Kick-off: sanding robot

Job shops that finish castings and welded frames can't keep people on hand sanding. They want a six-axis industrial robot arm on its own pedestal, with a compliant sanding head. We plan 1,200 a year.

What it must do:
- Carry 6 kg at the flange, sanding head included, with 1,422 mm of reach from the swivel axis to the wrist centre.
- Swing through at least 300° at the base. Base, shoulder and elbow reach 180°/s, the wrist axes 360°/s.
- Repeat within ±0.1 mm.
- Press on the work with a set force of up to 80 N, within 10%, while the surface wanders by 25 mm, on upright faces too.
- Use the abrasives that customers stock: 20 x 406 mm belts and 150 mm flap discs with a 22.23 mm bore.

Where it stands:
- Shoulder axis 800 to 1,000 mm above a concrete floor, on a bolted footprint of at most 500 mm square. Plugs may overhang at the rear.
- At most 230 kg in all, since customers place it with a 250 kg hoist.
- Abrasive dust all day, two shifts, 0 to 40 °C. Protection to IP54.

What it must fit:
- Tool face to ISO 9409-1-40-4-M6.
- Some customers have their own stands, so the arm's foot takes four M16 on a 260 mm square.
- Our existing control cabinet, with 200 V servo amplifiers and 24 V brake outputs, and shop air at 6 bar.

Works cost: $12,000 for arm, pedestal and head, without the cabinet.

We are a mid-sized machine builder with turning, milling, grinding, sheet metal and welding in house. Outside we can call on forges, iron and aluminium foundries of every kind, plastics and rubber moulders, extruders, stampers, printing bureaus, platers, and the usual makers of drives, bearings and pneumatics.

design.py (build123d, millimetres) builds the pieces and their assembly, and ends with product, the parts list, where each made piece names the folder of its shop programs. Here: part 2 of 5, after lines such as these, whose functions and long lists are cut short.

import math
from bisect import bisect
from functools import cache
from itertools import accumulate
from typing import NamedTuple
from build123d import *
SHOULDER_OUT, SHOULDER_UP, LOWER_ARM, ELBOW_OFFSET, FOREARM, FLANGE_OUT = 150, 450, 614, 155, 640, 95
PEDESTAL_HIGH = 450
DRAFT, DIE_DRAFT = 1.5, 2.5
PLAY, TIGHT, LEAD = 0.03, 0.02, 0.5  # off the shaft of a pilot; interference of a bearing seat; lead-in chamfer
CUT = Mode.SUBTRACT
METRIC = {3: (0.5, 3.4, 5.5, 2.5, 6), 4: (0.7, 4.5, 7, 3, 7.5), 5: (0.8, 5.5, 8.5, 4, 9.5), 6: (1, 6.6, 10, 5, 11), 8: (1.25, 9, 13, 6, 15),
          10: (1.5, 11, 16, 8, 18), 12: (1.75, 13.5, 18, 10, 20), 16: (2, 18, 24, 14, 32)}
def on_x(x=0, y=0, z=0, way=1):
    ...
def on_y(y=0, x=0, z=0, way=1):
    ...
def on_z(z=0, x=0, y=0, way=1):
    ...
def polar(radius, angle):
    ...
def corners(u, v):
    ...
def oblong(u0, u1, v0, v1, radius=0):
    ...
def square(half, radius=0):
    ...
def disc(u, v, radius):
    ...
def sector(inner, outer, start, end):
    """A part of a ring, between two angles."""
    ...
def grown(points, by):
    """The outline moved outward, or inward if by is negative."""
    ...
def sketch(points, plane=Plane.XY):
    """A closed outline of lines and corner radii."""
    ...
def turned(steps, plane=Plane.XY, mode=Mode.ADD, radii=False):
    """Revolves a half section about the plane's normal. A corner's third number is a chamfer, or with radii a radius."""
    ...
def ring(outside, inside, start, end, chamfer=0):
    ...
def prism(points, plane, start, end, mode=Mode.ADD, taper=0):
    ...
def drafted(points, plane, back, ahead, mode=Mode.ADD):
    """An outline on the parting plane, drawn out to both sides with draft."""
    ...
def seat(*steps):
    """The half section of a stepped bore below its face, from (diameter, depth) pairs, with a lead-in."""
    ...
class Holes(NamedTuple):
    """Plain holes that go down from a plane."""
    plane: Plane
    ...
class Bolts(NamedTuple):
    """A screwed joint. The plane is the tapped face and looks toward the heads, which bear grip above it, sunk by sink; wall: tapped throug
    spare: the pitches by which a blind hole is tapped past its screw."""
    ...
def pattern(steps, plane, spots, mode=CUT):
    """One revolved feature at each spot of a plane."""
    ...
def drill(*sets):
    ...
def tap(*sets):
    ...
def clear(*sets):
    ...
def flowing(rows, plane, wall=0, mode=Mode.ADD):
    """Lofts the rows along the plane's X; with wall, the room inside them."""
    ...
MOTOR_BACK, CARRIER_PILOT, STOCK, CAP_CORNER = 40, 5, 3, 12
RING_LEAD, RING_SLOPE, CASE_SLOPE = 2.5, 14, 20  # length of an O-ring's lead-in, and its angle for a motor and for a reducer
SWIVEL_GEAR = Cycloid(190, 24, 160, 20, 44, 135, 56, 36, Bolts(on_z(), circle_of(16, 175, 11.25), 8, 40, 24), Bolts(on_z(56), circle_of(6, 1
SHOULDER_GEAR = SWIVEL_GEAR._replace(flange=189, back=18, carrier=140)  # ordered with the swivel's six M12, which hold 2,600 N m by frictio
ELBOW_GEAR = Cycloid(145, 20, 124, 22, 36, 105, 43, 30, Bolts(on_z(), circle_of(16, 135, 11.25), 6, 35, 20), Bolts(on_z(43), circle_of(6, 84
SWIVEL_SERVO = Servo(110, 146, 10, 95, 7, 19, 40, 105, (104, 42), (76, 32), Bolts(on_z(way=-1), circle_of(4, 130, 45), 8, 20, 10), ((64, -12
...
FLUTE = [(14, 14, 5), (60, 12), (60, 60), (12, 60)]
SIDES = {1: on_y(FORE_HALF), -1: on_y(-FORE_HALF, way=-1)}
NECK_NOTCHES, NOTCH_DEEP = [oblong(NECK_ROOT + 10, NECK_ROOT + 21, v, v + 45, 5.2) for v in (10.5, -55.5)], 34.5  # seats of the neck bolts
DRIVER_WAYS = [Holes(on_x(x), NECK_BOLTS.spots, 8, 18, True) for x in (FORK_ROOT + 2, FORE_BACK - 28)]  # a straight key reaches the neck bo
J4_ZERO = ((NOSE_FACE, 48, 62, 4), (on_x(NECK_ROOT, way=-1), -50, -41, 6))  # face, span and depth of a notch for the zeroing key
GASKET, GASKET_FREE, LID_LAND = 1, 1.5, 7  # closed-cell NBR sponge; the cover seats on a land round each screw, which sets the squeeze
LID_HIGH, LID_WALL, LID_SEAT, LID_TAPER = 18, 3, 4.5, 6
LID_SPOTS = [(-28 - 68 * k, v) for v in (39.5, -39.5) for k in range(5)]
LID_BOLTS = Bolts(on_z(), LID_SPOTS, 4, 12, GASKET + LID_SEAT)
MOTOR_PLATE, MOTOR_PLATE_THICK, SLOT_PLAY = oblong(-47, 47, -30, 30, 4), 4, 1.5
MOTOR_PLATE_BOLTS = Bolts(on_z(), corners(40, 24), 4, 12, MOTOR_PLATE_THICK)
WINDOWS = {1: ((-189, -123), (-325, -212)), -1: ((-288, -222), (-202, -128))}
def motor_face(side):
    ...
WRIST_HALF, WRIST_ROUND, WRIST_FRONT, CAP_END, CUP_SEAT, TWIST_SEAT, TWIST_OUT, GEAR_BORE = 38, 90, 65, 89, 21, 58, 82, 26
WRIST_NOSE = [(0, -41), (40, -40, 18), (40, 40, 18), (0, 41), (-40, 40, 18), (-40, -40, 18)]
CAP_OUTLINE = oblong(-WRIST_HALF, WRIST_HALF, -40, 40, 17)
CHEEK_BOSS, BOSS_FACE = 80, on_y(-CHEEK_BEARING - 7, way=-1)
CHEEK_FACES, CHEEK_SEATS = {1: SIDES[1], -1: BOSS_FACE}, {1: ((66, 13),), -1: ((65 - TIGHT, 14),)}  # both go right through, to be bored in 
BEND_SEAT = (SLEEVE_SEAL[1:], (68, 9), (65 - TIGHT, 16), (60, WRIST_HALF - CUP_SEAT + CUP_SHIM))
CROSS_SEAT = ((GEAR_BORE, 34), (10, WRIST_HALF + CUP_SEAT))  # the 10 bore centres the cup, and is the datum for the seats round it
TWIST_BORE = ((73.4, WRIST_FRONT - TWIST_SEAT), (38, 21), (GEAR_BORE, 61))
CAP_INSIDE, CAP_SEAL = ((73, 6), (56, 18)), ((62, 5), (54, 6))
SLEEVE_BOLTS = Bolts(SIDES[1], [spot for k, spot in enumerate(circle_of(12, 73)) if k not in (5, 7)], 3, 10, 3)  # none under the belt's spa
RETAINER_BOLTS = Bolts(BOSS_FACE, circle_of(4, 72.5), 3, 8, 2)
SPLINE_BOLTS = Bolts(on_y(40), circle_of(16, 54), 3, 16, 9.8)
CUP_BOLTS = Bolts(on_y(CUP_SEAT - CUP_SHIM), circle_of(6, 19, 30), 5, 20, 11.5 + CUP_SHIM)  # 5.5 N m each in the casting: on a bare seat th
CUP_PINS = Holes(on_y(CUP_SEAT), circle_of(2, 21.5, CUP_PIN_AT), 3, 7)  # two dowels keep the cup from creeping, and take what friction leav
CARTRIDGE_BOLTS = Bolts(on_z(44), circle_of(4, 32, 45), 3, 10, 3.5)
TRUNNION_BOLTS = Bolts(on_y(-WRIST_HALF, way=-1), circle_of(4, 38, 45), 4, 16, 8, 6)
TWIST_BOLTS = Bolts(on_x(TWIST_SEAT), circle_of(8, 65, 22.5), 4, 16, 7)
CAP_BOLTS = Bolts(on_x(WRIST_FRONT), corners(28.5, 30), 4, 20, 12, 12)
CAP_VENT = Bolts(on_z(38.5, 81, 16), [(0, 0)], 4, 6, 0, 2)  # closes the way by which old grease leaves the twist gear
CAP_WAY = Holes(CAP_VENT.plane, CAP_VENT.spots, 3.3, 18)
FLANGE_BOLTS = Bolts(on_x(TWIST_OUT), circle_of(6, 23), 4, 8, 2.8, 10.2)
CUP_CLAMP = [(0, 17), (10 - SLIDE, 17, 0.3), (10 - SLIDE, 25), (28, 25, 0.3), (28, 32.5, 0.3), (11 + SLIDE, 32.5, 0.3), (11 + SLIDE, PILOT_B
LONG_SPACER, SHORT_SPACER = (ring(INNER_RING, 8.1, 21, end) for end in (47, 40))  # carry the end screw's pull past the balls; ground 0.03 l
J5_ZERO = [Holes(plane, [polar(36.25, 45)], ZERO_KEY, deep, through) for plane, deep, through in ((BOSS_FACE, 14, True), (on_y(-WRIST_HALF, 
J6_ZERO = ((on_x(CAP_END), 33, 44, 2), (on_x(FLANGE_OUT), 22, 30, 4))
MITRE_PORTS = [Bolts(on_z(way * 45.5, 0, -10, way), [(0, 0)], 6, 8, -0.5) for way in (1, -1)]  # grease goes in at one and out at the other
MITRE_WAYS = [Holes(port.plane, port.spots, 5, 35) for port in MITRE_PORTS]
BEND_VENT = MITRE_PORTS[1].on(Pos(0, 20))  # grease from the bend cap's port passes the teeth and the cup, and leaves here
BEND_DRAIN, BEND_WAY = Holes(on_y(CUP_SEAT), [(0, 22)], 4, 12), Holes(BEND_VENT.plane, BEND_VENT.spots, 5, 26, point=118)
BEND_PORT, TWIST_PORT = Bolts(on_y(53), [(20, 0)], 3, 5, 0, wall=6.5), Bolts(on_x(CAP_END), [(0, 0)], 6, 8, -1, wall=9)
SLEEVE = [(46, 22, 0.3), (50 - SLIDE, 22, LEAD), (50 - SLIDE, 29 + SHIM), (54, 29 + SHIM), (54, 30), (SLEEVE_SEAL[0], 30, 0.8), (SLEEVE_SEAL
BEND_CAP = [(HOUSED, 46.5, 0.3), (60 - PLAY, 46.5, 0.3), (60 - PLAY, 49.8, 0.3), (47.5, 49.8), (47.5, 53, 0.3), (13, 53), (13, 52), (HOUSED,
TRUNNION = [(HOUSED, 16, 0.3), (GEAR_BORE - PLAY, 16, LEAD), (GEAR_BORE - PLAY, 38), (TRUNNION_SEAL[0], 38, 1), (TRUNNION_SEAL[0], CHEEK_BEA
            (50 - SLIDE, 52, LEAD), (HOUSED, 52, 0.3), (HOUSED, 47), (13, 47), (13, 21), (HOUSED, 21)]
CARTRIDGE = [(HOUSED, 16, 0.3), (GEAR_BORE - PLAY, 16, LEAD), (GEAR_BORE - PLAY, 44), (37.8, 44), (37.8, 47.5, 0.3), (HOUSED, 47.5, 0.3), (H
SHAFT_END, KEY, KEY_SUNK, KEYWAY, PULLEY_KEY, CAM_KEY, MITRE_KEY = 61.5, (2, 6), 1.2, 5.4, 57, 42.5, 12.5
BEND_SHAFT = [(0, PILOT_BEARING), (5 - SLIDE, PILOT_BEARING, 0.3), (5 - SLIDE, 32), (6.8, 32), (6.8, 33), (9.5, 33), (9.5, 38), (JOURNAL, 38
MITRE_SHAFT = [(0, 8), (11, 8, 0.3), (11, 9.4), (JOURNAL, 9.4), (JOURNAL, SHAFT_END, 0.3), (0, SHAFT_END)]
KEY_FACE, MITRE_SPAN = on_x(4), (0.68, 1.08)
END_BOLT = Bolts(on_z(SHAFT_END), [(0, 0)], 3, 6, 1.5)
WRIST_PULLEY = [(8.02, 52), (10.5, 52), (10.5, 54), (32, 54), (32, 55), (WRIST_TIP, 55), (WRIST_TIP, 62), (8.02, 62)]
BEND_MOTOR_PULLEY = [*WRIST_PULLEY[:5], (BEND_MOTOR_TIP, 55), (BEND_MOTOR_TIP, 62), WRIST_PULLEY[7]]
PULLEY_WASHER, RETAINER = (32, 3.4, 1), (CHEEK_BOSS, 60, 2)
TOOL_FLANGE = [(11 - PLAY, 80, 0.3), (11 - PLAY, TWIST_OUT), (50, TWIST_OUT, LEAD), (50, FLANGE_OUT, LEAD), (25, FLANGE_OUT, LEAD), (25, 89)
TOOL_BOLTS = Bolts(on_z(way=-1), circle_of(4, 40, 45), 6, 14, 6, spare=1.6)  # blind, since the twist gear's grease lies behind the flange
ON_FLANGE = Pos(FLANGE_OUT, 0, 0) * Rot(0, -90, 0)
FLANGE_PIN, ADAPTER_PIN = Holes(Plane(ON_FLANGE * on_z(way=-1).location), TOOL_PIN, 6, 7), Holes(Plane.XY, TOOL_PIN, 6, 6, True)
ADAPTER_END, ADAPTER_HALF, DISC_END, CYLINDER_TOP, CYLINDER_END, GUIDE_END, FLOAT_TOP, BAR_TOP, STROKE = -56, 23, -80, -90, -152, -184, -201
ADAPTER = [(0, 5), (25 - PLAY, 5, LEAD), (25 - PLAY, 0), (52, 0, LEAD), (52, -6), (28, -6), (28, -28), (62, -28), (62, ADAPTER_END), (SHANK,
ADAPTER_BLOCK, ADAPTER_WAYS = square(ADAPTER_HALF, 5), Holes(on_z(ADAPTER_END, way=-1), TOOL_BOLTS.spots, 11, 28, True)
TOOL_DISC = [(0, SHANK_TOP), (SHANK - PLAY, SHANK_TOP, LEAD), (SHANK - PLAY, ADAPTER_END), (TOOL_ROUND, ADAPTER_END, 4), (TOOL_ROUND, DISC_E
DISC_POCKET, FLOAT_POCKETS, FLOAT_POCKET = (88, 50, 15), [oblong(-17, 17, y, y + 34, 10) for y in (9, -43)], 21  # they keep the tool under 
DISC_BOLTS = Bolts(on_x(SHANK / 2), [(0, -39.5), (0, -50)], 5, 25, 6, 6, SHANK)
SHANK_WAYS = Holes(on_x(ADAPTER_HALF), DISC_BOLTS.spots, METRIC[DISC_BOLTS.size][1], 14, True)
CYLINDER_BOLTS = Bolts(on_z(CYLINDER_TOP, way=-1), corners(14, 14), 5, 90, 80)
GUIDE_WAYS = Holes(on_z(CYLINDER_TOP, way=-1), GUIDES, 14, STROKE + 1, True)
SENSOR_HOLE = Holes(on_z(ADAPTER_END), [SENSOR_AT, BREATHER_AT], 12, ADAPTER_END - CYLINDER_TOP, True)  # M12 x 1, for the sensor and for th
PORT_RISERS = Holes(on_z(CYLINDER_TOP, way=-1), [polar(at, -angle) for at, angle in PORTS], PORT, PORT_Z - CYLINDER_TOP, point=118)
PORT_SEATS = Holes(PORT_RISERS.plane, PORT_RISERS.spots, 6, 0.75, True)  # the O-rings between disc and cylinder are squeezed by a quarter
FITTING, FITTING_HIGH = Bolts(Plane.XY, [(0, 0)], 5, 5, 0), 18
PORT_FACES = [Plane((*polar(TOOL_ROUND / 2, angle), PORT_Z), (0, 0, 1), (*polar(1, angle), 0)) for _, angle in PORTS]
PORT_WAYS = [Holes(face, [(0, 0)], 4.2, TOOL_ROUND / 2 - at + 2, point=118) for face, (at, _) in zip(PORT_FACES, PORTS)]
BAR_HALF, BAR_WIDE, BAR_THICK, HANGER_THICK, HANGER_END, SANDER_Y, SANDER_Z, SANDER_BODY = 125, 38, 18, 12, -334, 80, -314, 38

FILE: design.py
BAR_UNDER, HANGER_IN = BAR_TOP - BAR_THICK, BAR_HALF - HANGER_THICK
BAR, ABOUT = oblong(-BAR_WIDE, BAR_WIDE, -BAR_HALF, BAR_HALF, 2), Rot(0, 0, 180)
BAR_POCKETS, BAR_POCKET = [oblong(-32, 32, *span, 9) for span in ((22, 106), (-106, -22))], 14
HANGER = [(-BAR_WIDE, HANGER_END, 3), (BAR_WIDE, HANGER_END, 3), (BAR_WIDE, BAR_UNDER), (-BAR_WIDE, BAR_UNDER)]
BAR_BOLTS = Bolts(on_z(BAR_TOP, way=-1), corners(22, 14), 6, 25, 11, 7)
HANGER_BOLTS = Bolts(on_z(BAR_UNDER), [(x, BAR_HALF - HANGER_THICK / 2) for x in (-24, 24)], 5, 25, 12, 6)
SPARE_PITCH, HANGER_GROOVE = 24, (HANGER_END + 7, 3, 1.5)  # further holes in the bar; height, width and depth of the groove across a hanger
BAR_HOLES = Holes(on_z(BAR_TOP), [(x, way * (y - k * SPARE_PITCH)) for way in (1, -1) for k in (1, 2) for x, y in HANGER_BOLTS.spots], METRIC[HANGER_BOLTS.size][1], BAR_THICK - BAR_POCKET, True)
SADDLE_BOLTS = Bolts(on_y(HANGER_IN, 0, SANDER_Z), [(0, -25), (-13, -7), (13, -7)], 6, 14, 5, 7)
CLAMP_HALF, CLAMP_HIGH, CLAMP_GAP = 22, 32, 0.5
SADDLE = oblong(SANDER_Y + CLAMP_GAP, HANGER_IN, SANDER_Z - CLAMP_HIGH, SANDER_Z + CLAMP_HIGH, 1)
CLAMP_CAP = oblong(SANDER_Y - 25, SANDER_Y - CLAMP_GAP, SANDER_Z - CLAMP_HIGH, SANDER_Z + CLAMP_HIGH, 1)
CLAMP_BOLTS = Bolts(on_y(SANDER_Y + CLAMP_GAP, 0, SANDER_Z, -1), [(0, 25.5), (-13, -25.5), (13, -25.5)], 5, 25, 16, 9.5)
HEAD_X, COLLAR, SPINDLE, BELT_MID, NOSE_WHEEL, DRIVE_WHEEL, SAND_BELT = -82, (26, 20, 32), 33, 44, -156, 40, (20, 0.8)
HOLDER_BLOCK, HOLDER_TOP, HOLDER_SLIT, HOLDER_CHIN = (-117, -24), BELT_MID + 9, 2, (-88, BELT_MID - 9)
HOLDER_SIDE = [(30, 11, 3), (15, 11, 7), (8, 19, 8), (-14, 19, 8), (-24, 9.5, 8), (HOLDER_BLOCK[0], 9.5, 2)]
HOLDER = [*HOLDER_SIDE, *((u, -v, radius) for u, v, radius in HOLDER_SIDE[::-1])]
ARM_ROD, ARM_BUSH, ARM_TAIL, SANDER_TAIL, SPINDLE_END, WHEEL_WIDE, CONTACT_WHEEL = 10, (12, 12), -51, 158, 55, 22, 19
# The contact arm slides in two PTFE-lined bushes 54 apart: 98 N on its nose make 31 N of friction, against the spring's 100
ARM_SEAT = Holes(on_x(HOLDER_BLOCK[0], 0, BELT_MID, -1), [(0, 0)], ARM_BUSH[0], ARM_TAIL - HOLDER_BLOCK[0], point=118)
# Its cross pin runs in a slot 21 from its axis: it rolls by 0.2 degrees at most, and stays in when the belt is off
ARM_PIN, ARM_PIN_LONG, ARM_TRAVEL = Holes(on_z(ARM_ROD / 2), [(-75, 0)], 5, ARM_ROD, True), 28, 3.5
PIN_SLOT, PIN_SLOT_HIGH, PIN_WINDOW = ARM_PIN.d + 0.05, 6, oblong(-84, -66, -3.5, 3.5, 3.5)
FORK_END, FORK_GAP, FORK_WIDE, FORK_THICK = NOSE_WHEEL + 34, SAND_BELT[0] + 7, 34, 14
FORK, FORK_SLOT = oblong(NOSE_WHEEL - 6, FORK_END, -FORK_WIDE / 2, FORK_WIDE / 2, 1), oblong(NOSE_WHEEL - 14, NOSE_WHEEL + 14, -FORK_GAP / 2, FORK_GAP / 2, 3)
FORK_SEAT = Holes(on_x(FORK_END), [(0, 0)], 10.05, 16)
CONTACT_ARM = ring(ARM_ROD, 0, FORK_END - FORK_SEAT.depth, ARM_TAIL, LEAD)
AXLE = Bolts(on_z(-FORK_WIDE / 2), [(NOSE_WHEEL, 0)], 4, 40, FORK_WIDE)
TRACKING = Bolts(on_z(FORK_WIDE / 2), [(FORK_END - 8, 0)], 4, 12, 0, wall=13)  # the fork is turned on the arm until the belt runs true, and locked here
SPRING, SPRING_FITTED, SPRING_FREE = (9.5, 1.5), 22, 31  # keeps 100 N on the belt
SPRING_SEAT = ARM_SEAT._replace(d=10.5, depth=ARM_SEAT.depth + SPRING_FITTED)
PINCH_BOLT = Bolts(on_y(-HOLDER_SLIT / 2, 22, 26), [(0, 0)], 4, 20, 12, wall=10)
WHEEL_RIM, CROWN, DISC_SEAT, DISC_BORE, DISC_THICK, DISC_WASHER = 34, 0.6, SPINDLE + 10, 22.23, 3, 2
SAND_WHEEL = ring(WHEEL_RIM, 8, SPINDLE, SPINDLE + WHEEL_WIDE, 1)
SPINDLE_THREAD = Bolts(on_z(SPINDLE, way=-1), [(0, 0)], 8, 0, 0, wall=WHEEL_WIDE)
DISC_HUB = [(8, SPINDLE), (52, SPINDLE, 3), (52, DISC_SEAT, LEAD), (22.2, DISC_SEAT), (22.2, DISC_SEAT + 2.5, LEAD), (8, DISC_SEAT + 2.5)]  # takes discs with the 22.23 bore of EN 13743
BELT_HEAD = on_y(SANDER_Y, HEAD_X, SANDER_Z)
DISC_HEAD = Plane((-HEAD_X, -SANDER_Y, SANDER_Z), (-1, 0, 0), (0, 0, -1))
REGULATOR_FACE, REGULATOR_PORTS = Plane((-BAR_WIDE, 50, BAR_TOP - 10), (0, -1, 0), (-1, 0, 0)), ((-15, 38, 25), (0, 28, 25))
REGULATOR_BOLTS = Bolts(REGULATOR_FACE, [(-6, 0), (6, 0)], 4, 20, 14, wall=6)
STRAP_AT, STRAP_EYES = -188, ((76, -10, 10.4), (77, -24, 12.6))


class Clip(NamedTuple):
    """A lined cable clip: its screw stands on the plane's origin, and the bundle runs along the plane's X."""
    plane: Plane
    bore: float
    wall: float = 0

    @property
    def bolt(self):
        return Bolts(self.plane, [(0, 0)], 5, 8, 2, wall=self.wall)

    @property
    def eye(self):
        return self.plane.location * Pos(0, self.bore / 2 + 8, self.bore / 2 + 2)


# ---- Cable clips; with the glands they hold the harness at both sides of J1 to J4
LOOP_RADIUS, TRUNK, BRANCH, TWIG, HOSES, CELL = 103, 20, 17, 8.5, 12.5, 14.5
BASE_CLIP = Clip(Plane((*polar(LOOP_RADIUS, LOOP_AT), BASE_FLOOR + 3), (*polar(1, LOOP_AT - 90), 0), (0, 0, 1)), TRUNK, BASE_FLOOR + 3)
TABLE_CLIP = Clip(Plane((*polar(LOOP_RADIUS, LOOP_END), TURRET_UNDER), (*polar(1, LOOP_END + 90), 0), (0, 0, -1)), TRUNK)
SCOOP_CLIP = Clip(Plane((8, -153, 240), (polar(1, 20)[0], 0, polar(1, 20)[1]), (0, -1, 0)), BRANCH)
ARM_CLIPS = [Clip(Plane((11, ARM_PAD, z), (0, 0, 1), (0, -1, 0)), BRANCH, 11) for z in (215, 415)]
CELL_CLIP = Clip(Plane((BOX_BACK, 5, 36), (0, 1, 0), (1, 0, 0)), CELL, PLATE_THICK)
WEB_CLIP = Clip(Plane((CROSS_X[0], -13, 312), (0, 0, -1), (-1, 0, 0)), TWIG, CROSS_X[1] - CROSS_X[0])
POST_CLIP = Clip(Plane((-308, -7, -9), (-1, 0, 0), (0, 1, 0)), TWIG)
HOSE_CLIP = Clip(Plane((92, 76, 160), (0, 0, 1), (0, 1, 0)), HOSES, 14)
TOOL_CLIP = Clip(Plane((-ADAPTER_HALF, 0, -42), (0, -1, 0), (-1, 0, 0)), HOSES)
CELL_SPAN = (-10, 15)
SIDE_BORE, ROLL_BORE, GLAND_HIGH, USER_HIGH, USER_PLUG = 17, 12, 20, 14, 66


# ======== Castings: the skin is the casting as poured, with stock; the cores form its rooms
def ridge(at, normal, pull=(0, 1, 0), reach=400, slope=DRAFT):
    """Trims what lies beyond a face that runs along the pull, so that it falls away to both sides of the parting."""
    fall = reach * math.tan(math.radians(slope))
    prism([(-reach, -fall), (0, 0), (reach, -fall), (reach, 60), (-reach, 60)], Plane(at, pull, Vector(pull).cross(Vector(normal))), -reach, reach, CUT)


def face_off(plane, outline, high=15):
    prism(outline, plane, 0, high, CUT)


def seat_core(gear, servo):
    """The core of a reducer's seat and its motor's pilot, with its print."""
    wide, narrow = gear.pilot - 2 * STOCK, servo.pilot - 2 * STOCK
    return [(0, 45), (wide, 35), (wide, STOCK - gear.seat, 3), (narrow, STOCK - gear.seat), (narrow, -MOTOR_BACK - 8), (0, -MOTOR_BACK - 8)]


def ring_lead(bore, slope):
    return [(0, 0), (bore + 2 * RING_LEAD * math.tan(math.radians(slope)), 0), (bore, RING_LEAD), (0, RING_LEAD)]


def drive_seat(plane, gear, servo):
    """The reducer's pilot, the motor's pilot and face behind it, and their tapped holes, which stop short of the grease."""
    turned(seat((gear.pilot, gear.seat), (servo.pilot, MOTOR_BACK), (servo.corner + 4, MOTOR_BACK + 6)), plane, CUT)
    turned(ring_lead(gear.pilot, CASE_SLOPE), -plane, CUT)
    turned(ring_lead(servo.pilot, RING_SLOPE), plane.offset(-MOTOR_BACK), CUT)
    tap(gear.case_bolts.on(plane), servo.bolts.on(plane.offset(-MOTOR_BACK)), vent(gear).on(plane))


def zero_notch(notch):
    plane, start, end, deep = notch
    prism(oblong(-ZERO_KEY / 2, ZERO_KEY / 2, start, end, ZERO_KEY / 2), plane, -deep, 0, CUT)


def stop_seat(stop):
    pattern(seat((stop.d, stop.depth)), stop.plane, stop.spots)


@cache
def base_skin():
    with BuildPart() as skin:
        prism(FOOT, Plane.XY, -10, 25)
        ridge((0, 0, 21), (0, 0, 1))
        drafted(oblong(-200, -140, 110, STOP_ROOF), Plane.XZ, -50, 50)  # holds the stop bar
        turned([(0, -10), (DRUM, -10), (DRUM, 138, 8), (DRUM_RIM, 147, 5), (DRUM_RIM, BASE_TOP + 2), (DRUM, BASE_TOP + 6), (DRUM, POST_TOP), (0, POST_TOP)], radii=True)  # it first rests on this rim
        drafted(oblong(BOX_BACK - 5, -100, -10, BOX_TOP), Plane.XZ, -BOX_HALF, BOX_HALF)
        drafted([(BOX_BACK - 5, 110), (-197, 110), (-197, POST_TOP, 6), (BOX_BACK - 5, POST_TOP)], Plane.XZ, -55, 55)
        prism(oblong(56, 90, 130, 162, 8), Plane.XZ, 100, 178, taper=DRAFT)  # zeroing lug
        ridge((0, 0, -5.5), (0, 0, -1), slope=1.2)
    return skin.part


@cache
def base_cores():
    inside, bore = DRUM_BORE, STEM - 2 * BASE_WALL
    under = STEM_TOP - SWIVEL_GEAR.carrier_bolts.grip - 2
    with BuildPart() as room:
        turned([(0, STEM_TOP + 8), (STEM, STEM_TOP + 8, 3), (STEM, BASE_FLOOR, 6), (inside - 1, BASE_FLOOR, 6), (inside, SHELF_TOP), (inside, POST_TOP), (DRUM, POST_TOP), (DRUM, 215), (0, 230)], radii=True)
        prism(oblong(-88, 88, BASE_FLOOR + 1, BOX_TOP - 9, 8), on_x(), BOX_BACK + 14, -104)
        drafted(oblong(BOX_BACK - 45, BOX_BACK + 25, PLATE_MID - 46, PLATE_MID + 46), Plane.XZ, -79, 79)
        for plane in (BASE_CLIP.plane, *TROUGH_PADS, *(b.plane.shift_origin(b.plane.from_local_coords(spot)) for b in (EARTH_BAR_BOLTS, TROUGH_BOLTS) for spot in b.spots)):
            turned([(0, 0), (20, 0, 2), (26, -15), (0, -15)], plane, CUT, radii=True)
        turned([(0, 0), (32, 0, 2), (38, -16), (0, -16)], on_z(STOP_FLOOR, *J1_STOP.spots[0]), CUT, radii=True)
        prism(sector(SHELF_INNER, DRUM / 2, *SHELF_SPAN), Plane.XY, SHELF_TOP - BASE_WALL, SHELF_TOP, CUT)
    with BuildPart() as stem:
        turned([(0, under), (bore, under, 4), (bore, -50), (0, -60)], radii=True)
    return room.part, stem.part


def make_base():
    with BuildPart() as base:
        add(base_skin())
        add(base_cores(), mode=CUT)
        face_off(on_z(way=-1), square(250))
        face_off(on_z(BASE_TOP), oblong(-195, 170, -170, 170), 30)
        face_off(PLATE_FACE, square(150))
        face_off(on_z(STEM_TOP + CARRIER_PILOT), disc(0, 0, STEM / 2 + 3))
        turned(seat((SWIVEL_GEAR.carrier, CARRIER_PILOT)), on_z(STEM_TOP + CARRIER_PILOT), CUT)
        clear(FOOT_HOLES, SWIVEL_GEAR.carrier_bolts.on(J1_SEAT))
        turned(ring(*RIM_SEAL, BASE_TOP - RIM_GROOVE, BASE_TOP), mode=CUT)
        drill(FOOT_PINS, FOOT_TOOLING, STEM_TOOLING, J1_ZERO[0], J1_STOP, STOP_SOCKET, *GREASE_WAYS, GREASE_RISER)
        tap(PLATE_BOLTS, BASE_CLIP.bolt, EARTH_BAR_BOLTS, TROUGH_BOLTS, GREASE_PORT)
    return base.part


def shoulder_boss(mode=Mode.ADD):
    dish = SHOULDER_FACE + MOTOR_BACK + 2
    turned([(0, SHOULDER_FACE - STOCK), (BOSS - 3, SHOULDER_FACE - STOCK), (BOSS + 1, BOSS_RIM, 9), (172, BOSS_RIM, 4), (160, dish, 4), (0, dish)], on_y(0, SHOULDER_OUT, SHOULDER_UP), mode, True)
    prism(disc(*J2_STOP.spots[0], J2_STOP_BOSS), J2_SEAT, -STOP_SUNK - 6, STOCK, mode)
    prism(ZERO_LUG, J2_SEAT, -26, -2, mode, DRAFT)


@cache
def turret_skin():
    with BuildPart() as skin:
        turned([(0, 158), (TABLE, 158), (TABLE, TABLE_TOP, 4), (250, 191), (0, 191)], radii=True)
        drafted([(140, 150), (192, 150), (192, 187, 3), (140, 205)], Plane.XZ, -13, 13)  # stop dog
        ridge((0, 0, TURRET_UNDER - 5.5), (0, 0, -1), slope=1.2)
        flowing(SCOOP, UPRIGHT)
        prism(SIDE_RIB, Plane.XZ, 16 - SIDE_RIB_FACE, -SIDE_RIB_FACE, taper=2 * DIE_DRAFT)
        prism(oblong(-14, 14, -12, 32, 8), SCOOP_CLIP.plane, -25, 2, taper=DRAFT)
    return skin.part


@cache
def turret_room():
    with BuildPart() as room:
        flowing([(170, *SCOOP[0][1:]), *SCOOP[1:-1], (490, *SCOOP[-1][1:])], UPRIGHT, SCOOP_WALL)
        top = TURRET_UNDER + MOTOR_BACK + 2
        turned([(0, 160), (340, 160), (340, TABLE_TOP), (202, TABLE_TOP, 5), (196, 200, 6), (164, top, 6), (0, top)], mode=CUT, radii=True)
        prism(WEB, Plane.XZ, -WEB_Y[1], -WEB_Y[0] + 1, CUT)
        prism(SCOOP_RIM, on_x(), -200, 300)
        prism(SCOOP_BACK, Plane.XZ, -201, 201)
        prism(SCOOP_RIGHT, Plane.XZ, -WEB_Y[0], 200)
        prism(SIGHT_HOLE, on_x(), 120, 200)
        prism(CROSS_WALL, on_x(), *CROSS_X, CUT)
    return room.part


def make_turret():
    with BuildPart() as turret:
        add(turret_skin())
        add(turret_room(), mode=CUT)
        shoulder_boss()
        face_off(TABLE_FACE, square(200))
        face_off(J2_SEAT, disc(0, 0, BOSS / 2 + 2))
        face_off(J2_SEAT, disc(*J2_STOP.spots[0], J2_STOP_BOSS + 2))
        face_off(SCOOP_CLIP.plane, square(40))
        drive_seat(J1_SEAT, SWIVEL_GEAR, SWIVEL_SERVO)
        drive_seat(J2_SEAT, SHOULDER_GEAR, SHOULDER_SERVO)
        prism(CABLE_SLOT, on_z(TURRET_UNDER).rotated((0, 0, SLOT_AT)), 0, TABLE_TOP - TURRET_UNDER + 2, CUT)
        drill(J1_ZERO[1], J2_ZERO[0])
        stop_seat(J2_STOP)
        tap(TABLE_CLIP.bolt, SCOOP_CLIP.bolt, WEB_CLIP.bolt)
    return turret.part


@cache
def arm_skin():
    with BuildPart() as skin:
        flowing(BEAM, ALONG)
        for plane, gear, skirt in SKIRTS:
            with BuildPart():
                out = gear.out + gear.carrier_bolts.grip + 2
                turned([(0, -6), (skirt, -6), (skirt, gear.out - 14, 14), (skirt - 28, out, 10), (0, out + 8)], plane, radii=True)
                ridge(plane.offset(-STOCK).origin, (0, 1, 0), (1, 0, 0), 120)
        drafted(oblong(ARM_PAD - 4, -205, COVER_SPAN[0] - 6, COVER_SPAN[1] + 6, 4), on_x(), -COVER_HALF - 1, COVER_HALF + 1)
        with BuildPart():  # stop lugs of the shoulder
            drafted(oblong(-98, -69, 68, 104, 4), on_x(), -98, 98)
            for way in (1, -1):
                prism([(0, 0), (way * 150, 0), polar(150, 90 - way * (90 - STOP_FACE))], J2_HUB, 0, 40, CUT)
        drafted(ELBOW_LUG, on_x(), -92, 92)
        drafted(ARM_LUG, on_x(), -23, 23)
        prism(ARM_SMALL_LUG, on_x(), 0, -42, taper=DRAFT)
        prism(FRONT_PAD, on_x(), FRONT_PAD_FACE - 18, FRONT_PAD_FACE, taper=2 * DIE_DRAFT)
    return skin.part


@cache
def arm_prints():
    """Cores of the skirts and of the dishes round the carrier bolts, and the two prints of the beam's core."""
    cores = []
    for plane, gear, skirt in SKIRTS:
        inside, floor, dish = skirt - 2 * SKIRT_WALL, gear.out - CARRIER_PILOT, gear.out + gear.carrier_bolts.grip + 2
        for steps in ([(0, -50), (inside, -36), (inside, gear.out - 15, 8), (inside - 16, floor, 3), (0, floor)],
                      [(0, dish), (gear.carrier + 2, dish, 3), (gear.carrier + 8, dish + 90), (0, dish + 100)]):
            with BuildPart() as core:
                turned(steps, plane, radii=True)
            cores.append(core.part)
    for z in CORE_HOLES:
        with BuildPart() as core:
            turned([(0, -175), (CORE_HOLE, -175), (CORE_HOLE, -95), (0, -90)], on_y(0, 0, z))
        cores.append(core.part)
    return cores


@cache
def arm_room():
    with BuildPart() as room:
        flowing(BEAM[2:-2], ALONG, BEAM_WALL)
        for plane, gear, skirt in SKIRTS:
            turned([(0, 0), (skirt + 6, 0), (skirt + 6, gear.out - 8), (skirt - 34, gear.out + 8), (0, gear.out + 8)], plane, CUT)
        add(arm_prints()[4:])
    return room.part


def make_lower_arm():
    with BuildPart() as arm:
        add(arm_skin())
        add([arm_room(), *arm_prints()[:4]], mode=CUT)
        face_off(ARM_FACE, oblong(-60, 60, 150, 480))
        for plane, gear, skirt in SKIRTS:
            face_off(-plane.offset(SKIRT_GAP), square(120))
            turned(seat((gear.carrier, CARRIER_PILOT)), -plane.offset(gear.out - CARRIER_PILOT), CUT)
            clear(gear.carrier_bolts.on(plane))
            tap(inlet(gear).on(plane))
        tap(ARM_COVER_BOLTS, ARM_EARTH, *(clip.bolt for clip in ARM_CLIPS))
        drill(J2_ZERO[1], J3_ZERO[1])
    return arm.part

@cache
def elbow_skin():
    with BuildPart() as skin:
        prism(REAR_OUTLINE, on_x(), REAR - 8, 60)
        ridge((REAR - 5, 0, 0), (-1, 0, 0))
        ridge((REAR_RIDGE, 0, 0), (1, 0, 0), slope=REAR_SLOPE)
        flowing(BARREL, Plane.XZ)
        ridge((NOSE + 3.5, 0, 0), (1, 0, 0))
        flowing(CHIN, CHIN_PLANE)
        turned([(0, ELBOW_FACE - STOCK), (ELBOW_BOSS - 2, ELBOW_FACE - STOCK), (ELBOW_BOSS + 2, 0), (ELBOW_BOSS - 2, POCKET_FACE + STOCK), (0, POCKET_FACE + STOCK)], on_y())
        prism(SIDE_OUTLINE, SIDE_FACE, 2, -45, taper=-DRAFT)
        for spot, radius in ELBOW_POSTS:
            prism(disc(*spot, radius), J3_STOP.plane, -40, STOCK, taper=DRAFT)
        drafted(oblong(52, 138, 200, 235, 4), Plane.XZ, -24, 24)  # pad of the valve block
        prism(disc(0, 0, 9), HOSE_CLIP.plane, -12, 2, taper=DIE_DRAFT)
        prism(SPARE_PAD, SPARE_BOLTS.plane, -14, 2, taper=DIE_DRAFT)
    return skin.part


@cache
def elbow_room():
    axis = on_x(0, 0, ELBOW_OFFSET)
    with BuildPart() as room:
        flowing([(10, *BARREL[0][1:]), *BARREL[1:3], (168, 86, 223, -70, 70, 2.2)], Plane.XZ, ELBOW_WALL)
        flowing([(10, *CHIN[0][1:]), *CHIN[1:3], (170, -56, 50, -60, 60, 4)], CHIN_PLANE, ELBOW_WALL)
        prism(oblong(-90, 90, 81, 240), on_x(), -50, 5, CUT)
        prism(oblong(-90, 90, 92, 240), on_x(), ROLL_SEAT - 2, ROLL_SEAT + BULKHEAD, CUT)
        turned(ring(ELBOW_BOSS - 12, 0, -MOTOR_BACK - 2, 10), J3_SEAT, CUT)
        prism(disc(*J3_STOP.spots[0], STOP_BOSS - 3), J3_SEAT, -26, 0, CUT)
        turned([(0, ELBOW_FACE + MOTOR_BACK + 2), (POCKET, ELBOW_FACE + MOTOR_BACK + 2, 5), (POCKET, POCKET_FACE), (POCKET - 4, 105), (0, 105)], on_y(), radii=True)
        turned([(0, 45), (114, 45), (118, 0), *seat_core(ELBOW_GEAR, ELBOW_SERVO)[2:]], J3_SEAT, radii=True)
        turned([(0, -55), (98, -45), (98, ROLL_SEAT - 2), (70, ROLL_SEAT - 2), (70, 150), (79, 150), (79, 245), (0, 252)], axis)
        drafted(oblong(-40, 18, ELBOW_OFFSET - 28, ELBOW_OFFSET + 28), Plane.XZ, -70, 77)  # room for the belt and the cables
        prism(oblong(49, 64, -24, 24, 7), axis, 12, 50)
        prism(oblong(78, 166, 117, 189, 18), SIDE_FACE, -40, 40, taper=DRAFT)
    return room.part


def make_elbow_housing():
    with BuildPart() as housing:
        add(elbow_skin())
        add(elbow_room(), mode=CUT)
        face_off(REAR_FACE, oblong(-100, 100, -85, 66), 30)
        face_off(NOSE_FACE, square(70))
        face_off(J3_SEAT, disc(0, 0, ELBOW_BOSS / 2 + 1))
        for spot, radius in ELBOW_POSTS:
            face_off(J3_STOP.plane, disc(*spot, radius))
        zero_notch(J4_ZERO[0])
        face_off(RING_BOLTS.plane, disc(0, 0, ELBOW_BOSS / 2 + 1))
        face_off(SIDE_FACE, oblong(50, 195, 100, 205))
        face_off(VALVE_FACE, oblong(-46, 50, -30, 30))
        face_off(HOSE_CLIP.plane, square(10))
        face_off(SPARE_BOLTS.plane, grown(SPARE_PAD, 1))
        drive_seat(J3_SEAT, ELBOW_GEAR, ELBOW_SERVO)
        turned(seat(*NOSE_SEAT), NOSE_FACE, CUT)
        turned(seat((ROLL_RECESS, ROLL_SEAT - REAR), (ROLL_PILOT, ROLL_SEAT - REAR + BULKHEAD + 1)), REAR_FACE, CUT)
        drill(AIR_WAY, J3_ZERO[0])
        stop_seat(J3_STOP)
        tap(ROLL_BOLTS.on(on_z(ELBOW_OFFSET)), REAR_BOLTS, ROLL_PLATE_BOLTS, GLAND_PLATE_BOLTS, RING_BOLTS, SIDE_BOLTS, VALVE_BOLTS, HOSE_CLIP.bolt, SPARE_BOLTS, FLANGE_SPARES)
    return housing.part


def stadium(radius):
    return oblong(FORE_BACK - radius, radius, -radius, radius, radius)


@cache
def forearm_skin():
    with BuildPart() as skin:
        turned(NECK, on_x(), radii=True)
        with BuildPart(mode=CUT):
            for turn in range(0, 360, 90):
                prism(FLUTE, on_x().rotated((turn, 0, 0)), NECK_ROOT, FORE_BACK)
            ridge((NECK_ROOT + 13, 0, 0), (-1, 0, 0), reach=80, slope=-DRAFT)
        drafted(stadium(FORE_HIGH + 1), Plane.XZ, -FORE_HALF - 2, FORE_HALF + 2)
        prism(disc(0, 0, CHEEK_BOSS / 2 + 2), BOSS_FACE, 0, 2, taper=DIE_DRAFT)
    return skin.part


@cache
def forearm_prints():
    with BuildPart() as prints:
        turned([(0, NECK_ROOT - 45), (NECK_WAY, NECK_ROOT - 42), (NECK_WAY, -330), (0, -330)], on_x())
        for side, spans in WINDOWS.items():
            for span in spans:
                prism(oblong(*span, -32, 32, 20 if span[1] - span[0] > 70 else 6), SIDES[side], -12, 22, taper=DRAFT)
    with BuildPart() as fork:
        drafted(oblong(FORK_ROOT - 4, 75, -75, 75, 10), Plane.XZ, -FORK_HALF, FORK_HALF)
        prism(oblong(FORK_ROOT, 120, -FORK_HALF - 1, FORK_HALF + 1, 12), Plane.XY, -80, 80, Mode.INTERSECT)
        ridge((FORK_ROOT, 0, 0), (-1, 0, 0), reach=100)
    return prints.part, fork.part


@cache
def forearm_room():
    inside, high = FORE_HALF - SIDE_WALL, FORE_HIGH - 5
    with BuildPart() as room:
        prism(stadium(high), Plane.XZ, -inside, inside)
        fillet(room.edges().filter_by(Plane.XZ), 14)
        face_off(on_x(FORK_ROOT - FORK_WALL), square(60), 200)
        turned([(0, -45), (14, -45), (12, 0, 1), (0, 0)], POST_CLIP.plane, CUT, radii=True)
        add(forearm_prints()[0])
    return room.part


def make_forearm():
    root = on_x(NECK_ROOT, way=-1)
    with BuildPart() as forearm:
        add(forearm_skin())
        add([forearm_room(), forearm_prints()[1]], mode=CUT)
        turned([(30 - PLAY, 0), (110, 0), (110, 12), (0, 12), (0, 3), (30 - PLAY, 3)], root, CUT)
        face_off(BOSS_FACE, square(CHEEK_BOSS))
        for side, plane in SIDES.items():
            plate_of(oblong(-360, 60, -60, 60), [disc(0, 0, CHEEK_BOSS / 2)] * (side < 0), 15, plane, CUT)
            turned(seat(*CHEEK_SEATS[side]), CHEEK_FACES[side], CUT)
            tap(LID_BOLTS.on(plane), MOTOR_PLATE_BOLTS.on(motor_face(side)))
            for notch in NECK_NOTCHES:
                prism(notch, plane, -NOTCH_DEEP, 0, CUT)
        clear(NECK_BOLTS.on(on_z(0, -FOREARM)))
        drill(Holes(root, [(0, -NECK_PIN[0][1])], 5, 9), J5_ZERO[0], *DRIVER_WAYS)
        zero_notch(J4_ZERO[1])
        tap(SLEEVE_BOLTS, RETAINER_BOLTS, POST_CLIP.bolt)
    return forearm.part


@cache
def wrist_skin():
    half = WRIST_HALF + 2
    with BuildPart() as skin:
        turned([(0, -8), (19, -8, 3), (22, -half), (WRIST_ROUND - 2, -half), (WRIST_ROUND + 1, 0), (WRIST_ROUND - 2, half), (60, half), (57, CUP_SEAT + 3, 3), (0, CUP_SEAT + 3)], on_y(), radii=True)
        prism(WRIST_NOSE, on_x(), 31, WRIST_FRONT + 5)
        drafted(oblong(0, 40, -40.8, 40.8), Plane.XZ, -22, 22)
        ridge((WRIST_FRONT + 3.5, 0, 0), (1, 0, 0), reach=60, slope=DIE_DRAFT)
    return skin.part


@cache
def wrist_core():
    with BuildPart() as core:
        turned([(0, 14), (21, 14), (21, 49), (33, 49), (33, 105), (0, 108)], on_x())
    return core.part


def make_wrist_body():
    with BuildPart() as wrist:
        add(wrist_skin())
        for plane, steps in ((on_y(WRIST_HALF), BEND_SEAT), (on_y(-WRIST_HALF, way=-1), CROSS_SEAT), (on_x(WRIST_FRONT), TWIST_BORE)):
            face_off(plane, square(80))
            turned(seat(*steps), plane, CUT)
        tap(CUP_BOLTS, TRUNNION_BOLTS, TWIST_BOLTS, CAP_BOLTS, CARTRIDGE_BOLTS.on(on_x()), *MITRE_PORTS, BEND_VENT)
        drill(J5_ZERO[1], CUP_PINS, *MITRE_WAYS, BEND_DRAIN, BEND_WAY)
    return wrist.part


# ======== Pedestal
def make_top_plate():
    with BuildPart() as plate:
        prism(TOP_PLATE, Plane.XY, -TOP_THICK, 0)
        drill(Holes(Plane.XY, [(0, 0)], HAND_HOLE, TOP_THICK, True), PIN_SEATS, TOP_TOOLING)
        tap(FOOT_BOLTS)
    return plate.part


def make_column():
    with BuildPart() as column:
        with BuildSketch():
            RectangleRounded(COLUMN, COLUMN, COLUMN_CORNER)
            RectangleRounded(COLUMN - 2 * COLUMN_WALL, COLUMN - 2 * COLUMN_WALL, COLUMN_CORNER - COLUMN_WALL, mode=CUT)
        extrude(amount=PEDESTAL_HIGH - TOP_THICK - FLOOR_THICK)
    return column.part


def make_floor_plate():
    with BuildPart() as plate:
        prism(FLOOR_PLATE, Plane.XY, 0, FLOOR_THICK)
        drill(ANCHORS)
    return plate.part


# ======== Flat and bent sheet
def rounds(spots, d):
    return [disc(u, v, d / 2) for u, v in spots]


def slots(bolts, play=SLOT_PLAY):
    half = METRIC[bolts.size][1] / 2
    return [oblong(u - half - play, u + half + play, v - half, v + half, half) for u, v in bolts.spots]


def plate_of(outline, cuts, thick, plane=Plane.XY, mode=Mode.ADD):
    extrude(sketch(outline, plane) - [sketch(cut, plane) for cut in cuts], thick, mode=mode)


def flat(bolts, top):
    """The same holes in a plate that lies on z = 0."""
    return bolts._replace(plane=on_z(top))


PLATE_CUTS = [oblong(y - 17.5, y + 17.5, 8.5 - half, half - 8.5, 3) for y, half in SOCKETS]
PLATE_HOLES = Holes(on_z(PLATE_THICK), PLATE_BOLTS.spots, METRIC[4][1], PLATE_THICK, True)
INLET_HOLE = Holes(on_z(PLATE_THICK), [AIR_INLET], 16, PLATE_THICK, True)  # M16 x 1
ROLL_GLAND_HOLES = [Holes(on_z(ROLL_PLATE), [spot], d, ROLL_PLATE, True) for spot, d in ((ROLL_GLAND, 25), ((0, 0), 20))]  # M25 and M20 x 1.5
ARM_COVER_HOLES = Holes(on_z(COVER_SHEET), ARM_COVER_BOLTS.spots, 5, COVER_SHEET, True)
STANDOFF_HOLES = Holes(on_z(PLATE_THICK), [(u, -v) for u, v in BOARD_BOLTS.spots], 4.2, PLATE_THICK, True)
PLATE_TAPS = [flat(b, PLATE_THICK)._replace(spots=[tuple(PLATE_FACE.to_local_coords(b.plane.from_local_coords(s)))[:2] for s in b.spots]) for b in (SOCKET_BOLTS, EARTH, CELL_CLIP.bolt)]
ROLL_PLATE_CUTS = [disc(-ROLL_CENTRES, 0, ROLL_SERVO.pilot / 2 + 0.1), *slots(ROLL_PLATE_BOLTS, ROLL_SLOT_PLAY)]
GLAND_PLATE_CUTS = rounds(GLAND_PLATE_BOLTS.spots, METRIC[GLAND_PLATE_BOLTS.size][1])
ROLL_PLATE_TAPS = ROLL_SERVO.bolts._replace(plane=on_z(ROLL_PLATE, -ROLL_CENTRES))
MOTOR_PLATE_CUTS = [disc(0, 0, WRIST_SERVO.pilot / 2 + 0.1), *slots(MOTOR_PLATE_BOLTS)]


def make_connector_plate():
    with BuildPart() as plate:
        plate_of(PLATE_OUTLINE, PLATE_CUTS, PLATE_THICK)
        drill(PLATE_HOLES, STANDOFF_HOLES, INLET_HOLE)
        tap(*PLATE_TAPS)
    return plate.part


def make_battery_board():
    with BuildPart() as board:
        with BuildSketch():
            Rectangle(*BOARD)
            with Locations(*BOARD_HOLES):
                Circle(1.6, mode=CUT)
        extrude(amount=BOARD_THICK)
    return board.part


def make_arm_cover():
    t, inside, top = COVER_SHEET, COVER_INSIDE, COVER_HIGH
    right = [(COVER_HALF, 0), (COVER_HALF, t), (inside + t, t, t), (inside + t, top, 2 * t)]
    under = [(inside, top - t, t), (inside, 0, 2 * t)]
    mirrored = lambda points: [(-u, *rest) for u, *rest in points[::-1]]
    with BuildPart() as cover:
        prism([*right, *mirrored(right), *mirrored(under), *under], Plane.XZ, -COVER_SPAN[1], -COVER_SPAN[0])
        drill(ARM_COVER_HOLES)
    return cover.part


def make_gland_plate():
    with BuildPart() as plate:
        plate_of(GLAND_PLATE, GLAND_PLATE_CUTS, ROLL_PLATE)
        drill(*ROLL_GLAND_HOLES)
    return plate.part


def make_roll_plate():
    with BuildPart() as plate:
        plate_of(ROLL_PLATE_OUTLINE, ROLL_PLATE_CUTS, ROLL_PLATE)
        tap(ROLL_PLATE_TAPS)
    return plate.part


def make_motor_plate():  # its slots tension the belt
    with BuildPart() as plate:
        plate_of(MOTOR_PLATE, MOTOR_PLATE_CUTS, MOTOR_PLATE_THICK)
        tap(WRIST_SERVO.bolts)
    return plate.part


def make_pulley_washer():
    with BuildPart() as washer:
        turned(ring(*PULLEY_WASHER[:2], 0, PULLEY_WASHER[2]))
    return washer.part


def make_retainer():
    with BuildPart() as retainer:
        turned(ring(*RETAINER[:2], 0, RETAINER[2]))
        clear(flat(RETAINER_BOLTS, 0))
        drill(Holes(on_z(RETAINER[2]), J5_ZERO[0].spots, ZERO_KEY + 0.4, RETAINER[2], True))
    return retainer.part


GASKET_OUTLINE = [(u, v, radius - 0.5) for u, v, radius in stadium(FORE_HIGH - 1)]


def gasket_window():
    edge, side = FORE_HIGH - 4.5, []
    for x, _ in LID_SPOTS[:5]:
        side += [(x + 7, edge, 1), (x + 7, 32.5, 5), (x - 7, 32.5, 5), (x - 7, edge, 1)]
    side = [(edge, edge, edge - 0.5), *side[:-1], (side[-1][0], edge - 2, 1), (FORE_BACK - 24, 33, 10), (FORE_BACK - 39, 13, 10)]
    return [*side, *((u, -v, r) for u, v, r in side[::-1])]


def make_gasket():
    with BuildPart() as gasket:
        plate_of(GASKET_OUTLINE, [gasket_window(), *rounds(LID_SPOTS, LID_LAND)], GASKET_FREE)
    return gasket.part


def make_apron():
    with BuildPart() as apron:
        plate_of(APRON, [APRON_HOLE], APRON_THICK)
    return apron.part


def trough_room(wall=0, mode=Mode.ADD):
    """The room inside the trough, or with wall all that it takes up."""
    (inner, outer), bottom, top = TROUGH_SIDES, TROUGH_ENDS[0] + TROUGH_WALL - wall, TROUGH_ENDS[1]
    lean, (flare, mouth) = (top - bottom) * math.tan(math.radians(TROUGH_DRAFT)), TROUGH_MOUTH
    side = lambda r, way: [(r + way * flare, top), (r, top - mouth), (r - way * lean, bottom, TROUGH_ROUND + wall)]
    section = [*side(inner - wall, -1), *side(outer + wall, 1)[::-1]]
    revolve(sketch(section, Plane.XZ.rotated((0, 0, TROUGH_SPAN[0] - TROUGH_EAR))), Axis.Z, TROUGH_SPAN[1] - TROUGH_SPAN[0] + 2 * TROUGH_EAR, mode=mode)


def trough_gap(mode=Mode.ADD):
    """What lies between the ends of the trough's walls."""
    corners = [(0, 0), *(polar(2 * DRUM, a) for a in (TROUGH_SPAN[1], sum(TROUGH_SPAN) / 2 + 180, TROUGH_SPAN[0]))]
    prism(corners, Plane.XY, TROUGH_SEAT + TROUGH_WALL, BASE_TOP, mode, -3)


def make_loop_trough():
    with BuildPart() as trough:
        trough_room(TROUGH_WALL)
        for start in (TROUGH_SPAN[0] - TROUGH_EAR, TROUGH_SPAN[1]):
            prism(sector(85, TROUGH_MID, start, start + TROUGH_EAR), TROUGH_BOLTS.plane, 0, TROUGH_WALL)
        trough_room(mode=CUT)
        trough_gap(CUT)
        clear(TROUGH_BOLTS)
    return trough.part


def make_shelf_glide():
    radius, angle, straight = GLIDE_LIP
    section, hinge = sketch(oblong(*SHELF_GLIDE, 0, GLIDE), Plane.XZ), Axis((0, 0, -radius), (1, 0, 0))
    with BuildPart() as glide:
        prism(sector(*SHELF_GLIDE, 0, SHELF_SPAN[1] - SHELF_SPAN[0]), Plane.XY, 0, GLIDE)
        revolve(section, hinge, angle)
        extrude(section.rotate(hinge, angle), straight)
    return glide.part


# ======== Cast covers
@cache
def rear_cover_cast():
    flutes = [oblong(u - 6.5, u + 6.5, *sorted((v - math.copysign(6.5, v), v + math.copysign(30, v))), 6) for u, v in REAR_BOLTS.spots]
    with BuildPart() as cover:
        prism(REAR_COVER, Plane.XY, -2, REAR_DEEP, taper=DIE_DRAFT)
        fillet(cover.edges().group_by(Axis.Z)[-1], 16)
        for flute in flutes:
            prism(flute, Plane.XY, SHELL_SEAT, REAR_DEEP + 1, CUT, -DRAFT)
        with BuildPart(mode=CUT) as room:
            prism(grown(REAR_COVER, -SHELL), Plane.XY, -3, REAR_DEEP - SHELL, taper=DIE_DRAFT)
            fillet(room.edges().group_by(Axis.Z)[-1], 16 - SHELL)
            for flute in flutes:
                prism(grown(flute, SHELL), Plane.XY, -4, REAR_DEEP, CUT, -DRAFT)
    return cover.part


def make_rear_cover():
    with BuildPart() as cover:
        add(rear_cover_cast())
        face_off(on_z(way=-1), square(120))
        clear(flat(REAR_BOLTS, 0))
        drill(USER_HOLE)
    return cover.part


@cache
def side_cover_cast():
    with BuildPart() as cover:
        for wall, mode in ((0, Mode.ADD), (SHELL, CUT)):
            with BuildPart(mode=mode):
                prism(grown(BLISTER, -wall), SIDE_FACE, -wall, 42 - wall, taper=DIE_DRAFT)
                face_off(GLAND_FACE.offset(-1.25 * wall), square(100), 50)
                face_off(Plane((122, -110, 176), (1, 0, 0), (0, *polar(1, 140))).offset(-wall), square(100), 50)
            if not wall:
                prism(SIDE_OUTLINE, SIDE_FACE, -2, SIDE_BOLTS.grip, taper=DIE_DRAFT)
    return cover.part


def make_side_cover():
    with BuildPart() as cover:
        add(side_cover_cast())
        face_off(-SIDE_FACE, square(300))
        clear(SIDE_BOLTS)
        drill(GLAND_HOLE)
    return cover.part


@cache
def motor_ring_cast():
    with BuildPart() as cover:
        turned([(POCKET - 2, -2), (ELBOW_BOSS - 2, -2), (ELBOW_BOSS - 3, 8, 4), (104, 22, 10), (77.5, 22), (78, 17), (102, 17, 8), (POCKET - 3, 9, 3)], radii=True)
    return cover.part


def make_motor_ring():
    with BuildPart() as cover:
        add(motor_ring_cast())
        face_off(on_z(way=-1), square(100))
        clear(flat(RING_BOLTS, 0))
    return cover.part


@cache
def forearm_cover_cast():
    top = GASKET + LID_HIGH
    scallops = [oblong(u - 4.2, u + 4.2, *sorted((v - math.copysign(4.2, v), v + math.copysign(20, v))), 4) for u, v in LID_SPOTS]
    with BuildPart() as cover:
        prism(stadium(FORE_HIGH - 0.8), Plane.XY, -1, top, taper=LID_TAPER)
        fillet(cover.edges().group_by(Axis.Z)[-1], 9)
        extrude([sketch(s, on_z(GASKET + LID_SEAT)) for s in scallops], LID_HIGH, taper=-DIE_DRAFT, mode=CUT)
        with BuildPart(mode=CUT) as room:
            prism(stadium(FORE_HIGH - 0.8 - LID_WALL), Plane.XY, -2, top - LID_WALL, taper=LID_TAPER)
            fillet(room.edges().group_by(Axis.Z)[-1], 9 - LID_WALL)
            extrude([sketch(grown(s, LID_WALL - 0.3), on_z(-3)) for s in scallops], top + 3, taper=-DIE_DRAFT, mode=CUT)
    return cover.part


def make_forearm_cover():
    with BuildPart() as cover:
        add(forearm_cover_cast())
        face_off(on_z(way=-1), square(400))
        plate_of(square(400), rounds(LID_SPOTS, LID_LAND), GASKET, mode=CUT)
        clear(LID_BOLTS)
    return cover.part


@cache
def nose_cap_cast():
    with BuildPart() as cap:
        prism(CAP_OUTLINE, on_x(), WRIST_FRONT - 2, CAP_END, taper=DIE_DRAFT)
        fillet(cap.edges().group_by(Axis.X)[-1], 3)
        turned([(0, 60), (70, 60), (68, 69), (52, 69), (49, 92), (0, 92)], on_x(), CUT)
    return cap.part


def make_nose_cap():
    with BuildPart() as cap:
        add(nose_cap_cast())
        face_off(on_x(WRIST_FRONT, way=-1), square(60))
        turned(seat(*CAP_INSIDE), on_x(WRIST_FRONT, way=-1), CUT)
        turned(seat(*CAP_SEAL), on_x(CAP_END), CUT)
        clear(CAP_BOLTS)
        turned(ring(METRIC[CAP_VENT.size][4], 0, 0, CAP_VENT.sink), CAP_VENT.plane, CUT)
        drill(CAP_WAY)
        tap(CAP_VENT)
        zero_notch(J6_ZERO[0])
    return cap.part


# ======== Shafts, sleeves and pulleys
def make_stop_bar():
    with BuildPart() as bar:
        turned(STOP_STEPS)
    return bar.part


def make_roll_shaft():
    with BuildPart() as shaft:
        turned(ROLL_SHAFT, on_x())
        clear(SHAFT_BOLTS)
        drill(KEY_WAYS)
        tap(NECK_BOLTS)
    return shaft.part


def make_cable_tube():
    with BuildPart() as tube:
        turned(CABLE_TUBE)
    return tube.part


def belt_grooves(teeth, tip, start, end):
    with BuildPart(mode=Mode.PRIVATE) as grooves:
        with BuildSketch(on_z(start)):
            with PolarLocations(tip / 2 - GROOVE_SUNK, teeth):
                SlotCenterPoint((1, 0), (0, 0), GROOVE)
        extrude(amount=end - start)
    add(grooves.part, mode=CUT)

def make_roll_pulley():
    with BuildPart() as pulley:
        turned(ROLL_PULLEY)
        belt_grooves(ROLL_TEETH, ROLL_TIP, *ROLL_TRACK)
        tap(ROLL_GRUBS[0])
    return pulley.part


def make_roll_motor_pulley():
    with BuildPart() as pulley:
        turned(ROLL_MOTOR_PULLEY)
        belt_grooves(ROLL_MOTOR_TEETH, ROLL_MOTOR_TIP, *ROLL_TRACK)
        tap(ROLL_GRUBS[1])
    return pulley.part


def keyway(start, end, wide=KEY[0], out=KEYWAY):
    prism(oblong(0, out, -wide / 2, wide / 2), Plane.XY, start, end, CUT)


def key_outline(z):
    return oblong(-KEY[0] / 2, KEY[0] / 2, z - KEY[1] / 2, z + KEY[1] / 2, KEY[0] / 2)


def make_wrist_pulley():
    with BuildPart() as pulley:
        turned(WRIST_PULLEY)
        belt_grooves(WRIST_TEETH, WRIST_TIP, *WRIST_TRACK)
        keyway(WRIST_PULLEY[0][1], WRIST_TRACK[1])
    return pulley.part


def make_bend_motor_pulley():
    with BuildPart() as pulley:
        turned(BEND_MOTOR_PULLEY)
        belt_grooves(BEND_MOTOR_TEETH, BEND_MOTOR_TIP, *WRIST_TRACK)
        keyway(BEND_MOTOR_PULLEY[0][1], WRIST_TRACK[1])
    return pulley.part


def make_bend_shaft():
    with BuildPart() as shaft:
        turned(BEND_SHAFT)
        for z in (CAM_KEY, PULLEY_KEY):
            prism(key_outline(z), KEY_FACE, -KEY_SUNK, 1, CUT)
        tap(END_BOLT)
    return shaft.part


def make_mitre_shaft():
    with BuildPart() as shaft:
        turned(MITRE_SHAFT)
        for z in (MITRE_KEY, PULLEY_KEY):
            prism(key_outline(z), KEY_FACE, -KEY_SUNK, 1, CUT)
        tap(END_BOLT)
    return shaft.part


def make_long_spacer():
    with BuildPart() as spacer:
        turned(LONG_SPACER)
    return spacer.part


def make_short_spacer():
    with BuildPart() as spacer:
        turned(SHORT_SPACER)
    return spacer.part


def make_cup_clamp():
    with BuildPart() as clamp:
        turned(CUP_CLAMP, on_y())
        clear(CUP_BOLTS)
    return clamp.part


def make_bend_sleeve():
    with BuildPart() as sleeve:
        turned(SLEEVE, on_y())
        clear(SLEEVE_BOLTS)
        tap(SPLINE_BOLTS)
    return sleeve.part


def make_bend_cap():
    with BuildPart() as cap:
        turned(BEND_CAP, on_y())
        clear(SPLINE_BOLTS)
        tap(BEND_PORT)
    return cap.part


def make_trunnion():
    with BuildPart() as trunnion:
        turned(TRUNNION, on_y(way=-1))
        clear(TRUNNION_BOLTS)
    return trunnion.part


def make_cartridge():
    with BuildPart() as cartridge:
        turned(CARTRIDGE)
        clear(CARTRIDGE_BOLTS)
    return cartridge.part


def make_tool_flange():
    with BuildPart() as flange:
        turned(TOOL_FLANGE, on_x())
        clear(FLANGE_BOLTS)
        tap(TOOL_BOLTS.on(ON_FLANGE), TWIST_PORT)
        zero_notch(J6_ZERO[1])
        drill(FLANGE_PIN)
    return flange.part


# ======== Compliance unit and sanding head
def make_adapter():
    with BuildPart() as adapter:
        turned(ADAPTER)
        extrude(sketch(square(40), on_z(ADAPTER_END)) - sketch(ADAPTER_BLOCK, on_z(ADAPTER_END)), ADAPTER_WAYS.depth, mode=CUT)
        clear(TOOL_BOLTS, DISC_BOLTS)
        drill(ADAPTER_WAYS, ADAPTER_PIN, SHANK_WAYS)
        tap(TOOL_CLIP.bolt)
    return adapter.part


def make_tool_disc():
    with BuildPart() as plate:
        turned(TOOL_DISC)
        turned(ring(*DISC_POCKET[:2], CYLINDER_TOP, CYLINDER_TOP + DISC_POCKET[2]), mode=CUT)
        tap(DISC_BOLTS, CYLINDER_BOLTS, *(FITTING.on(face) for face in PORT_FACES))
        drill(GUIDE_WAYS, SENSOR_HOLE, PORT_RISERS, PORT_SEATS, *PORT_WAYS)
    return plate.part
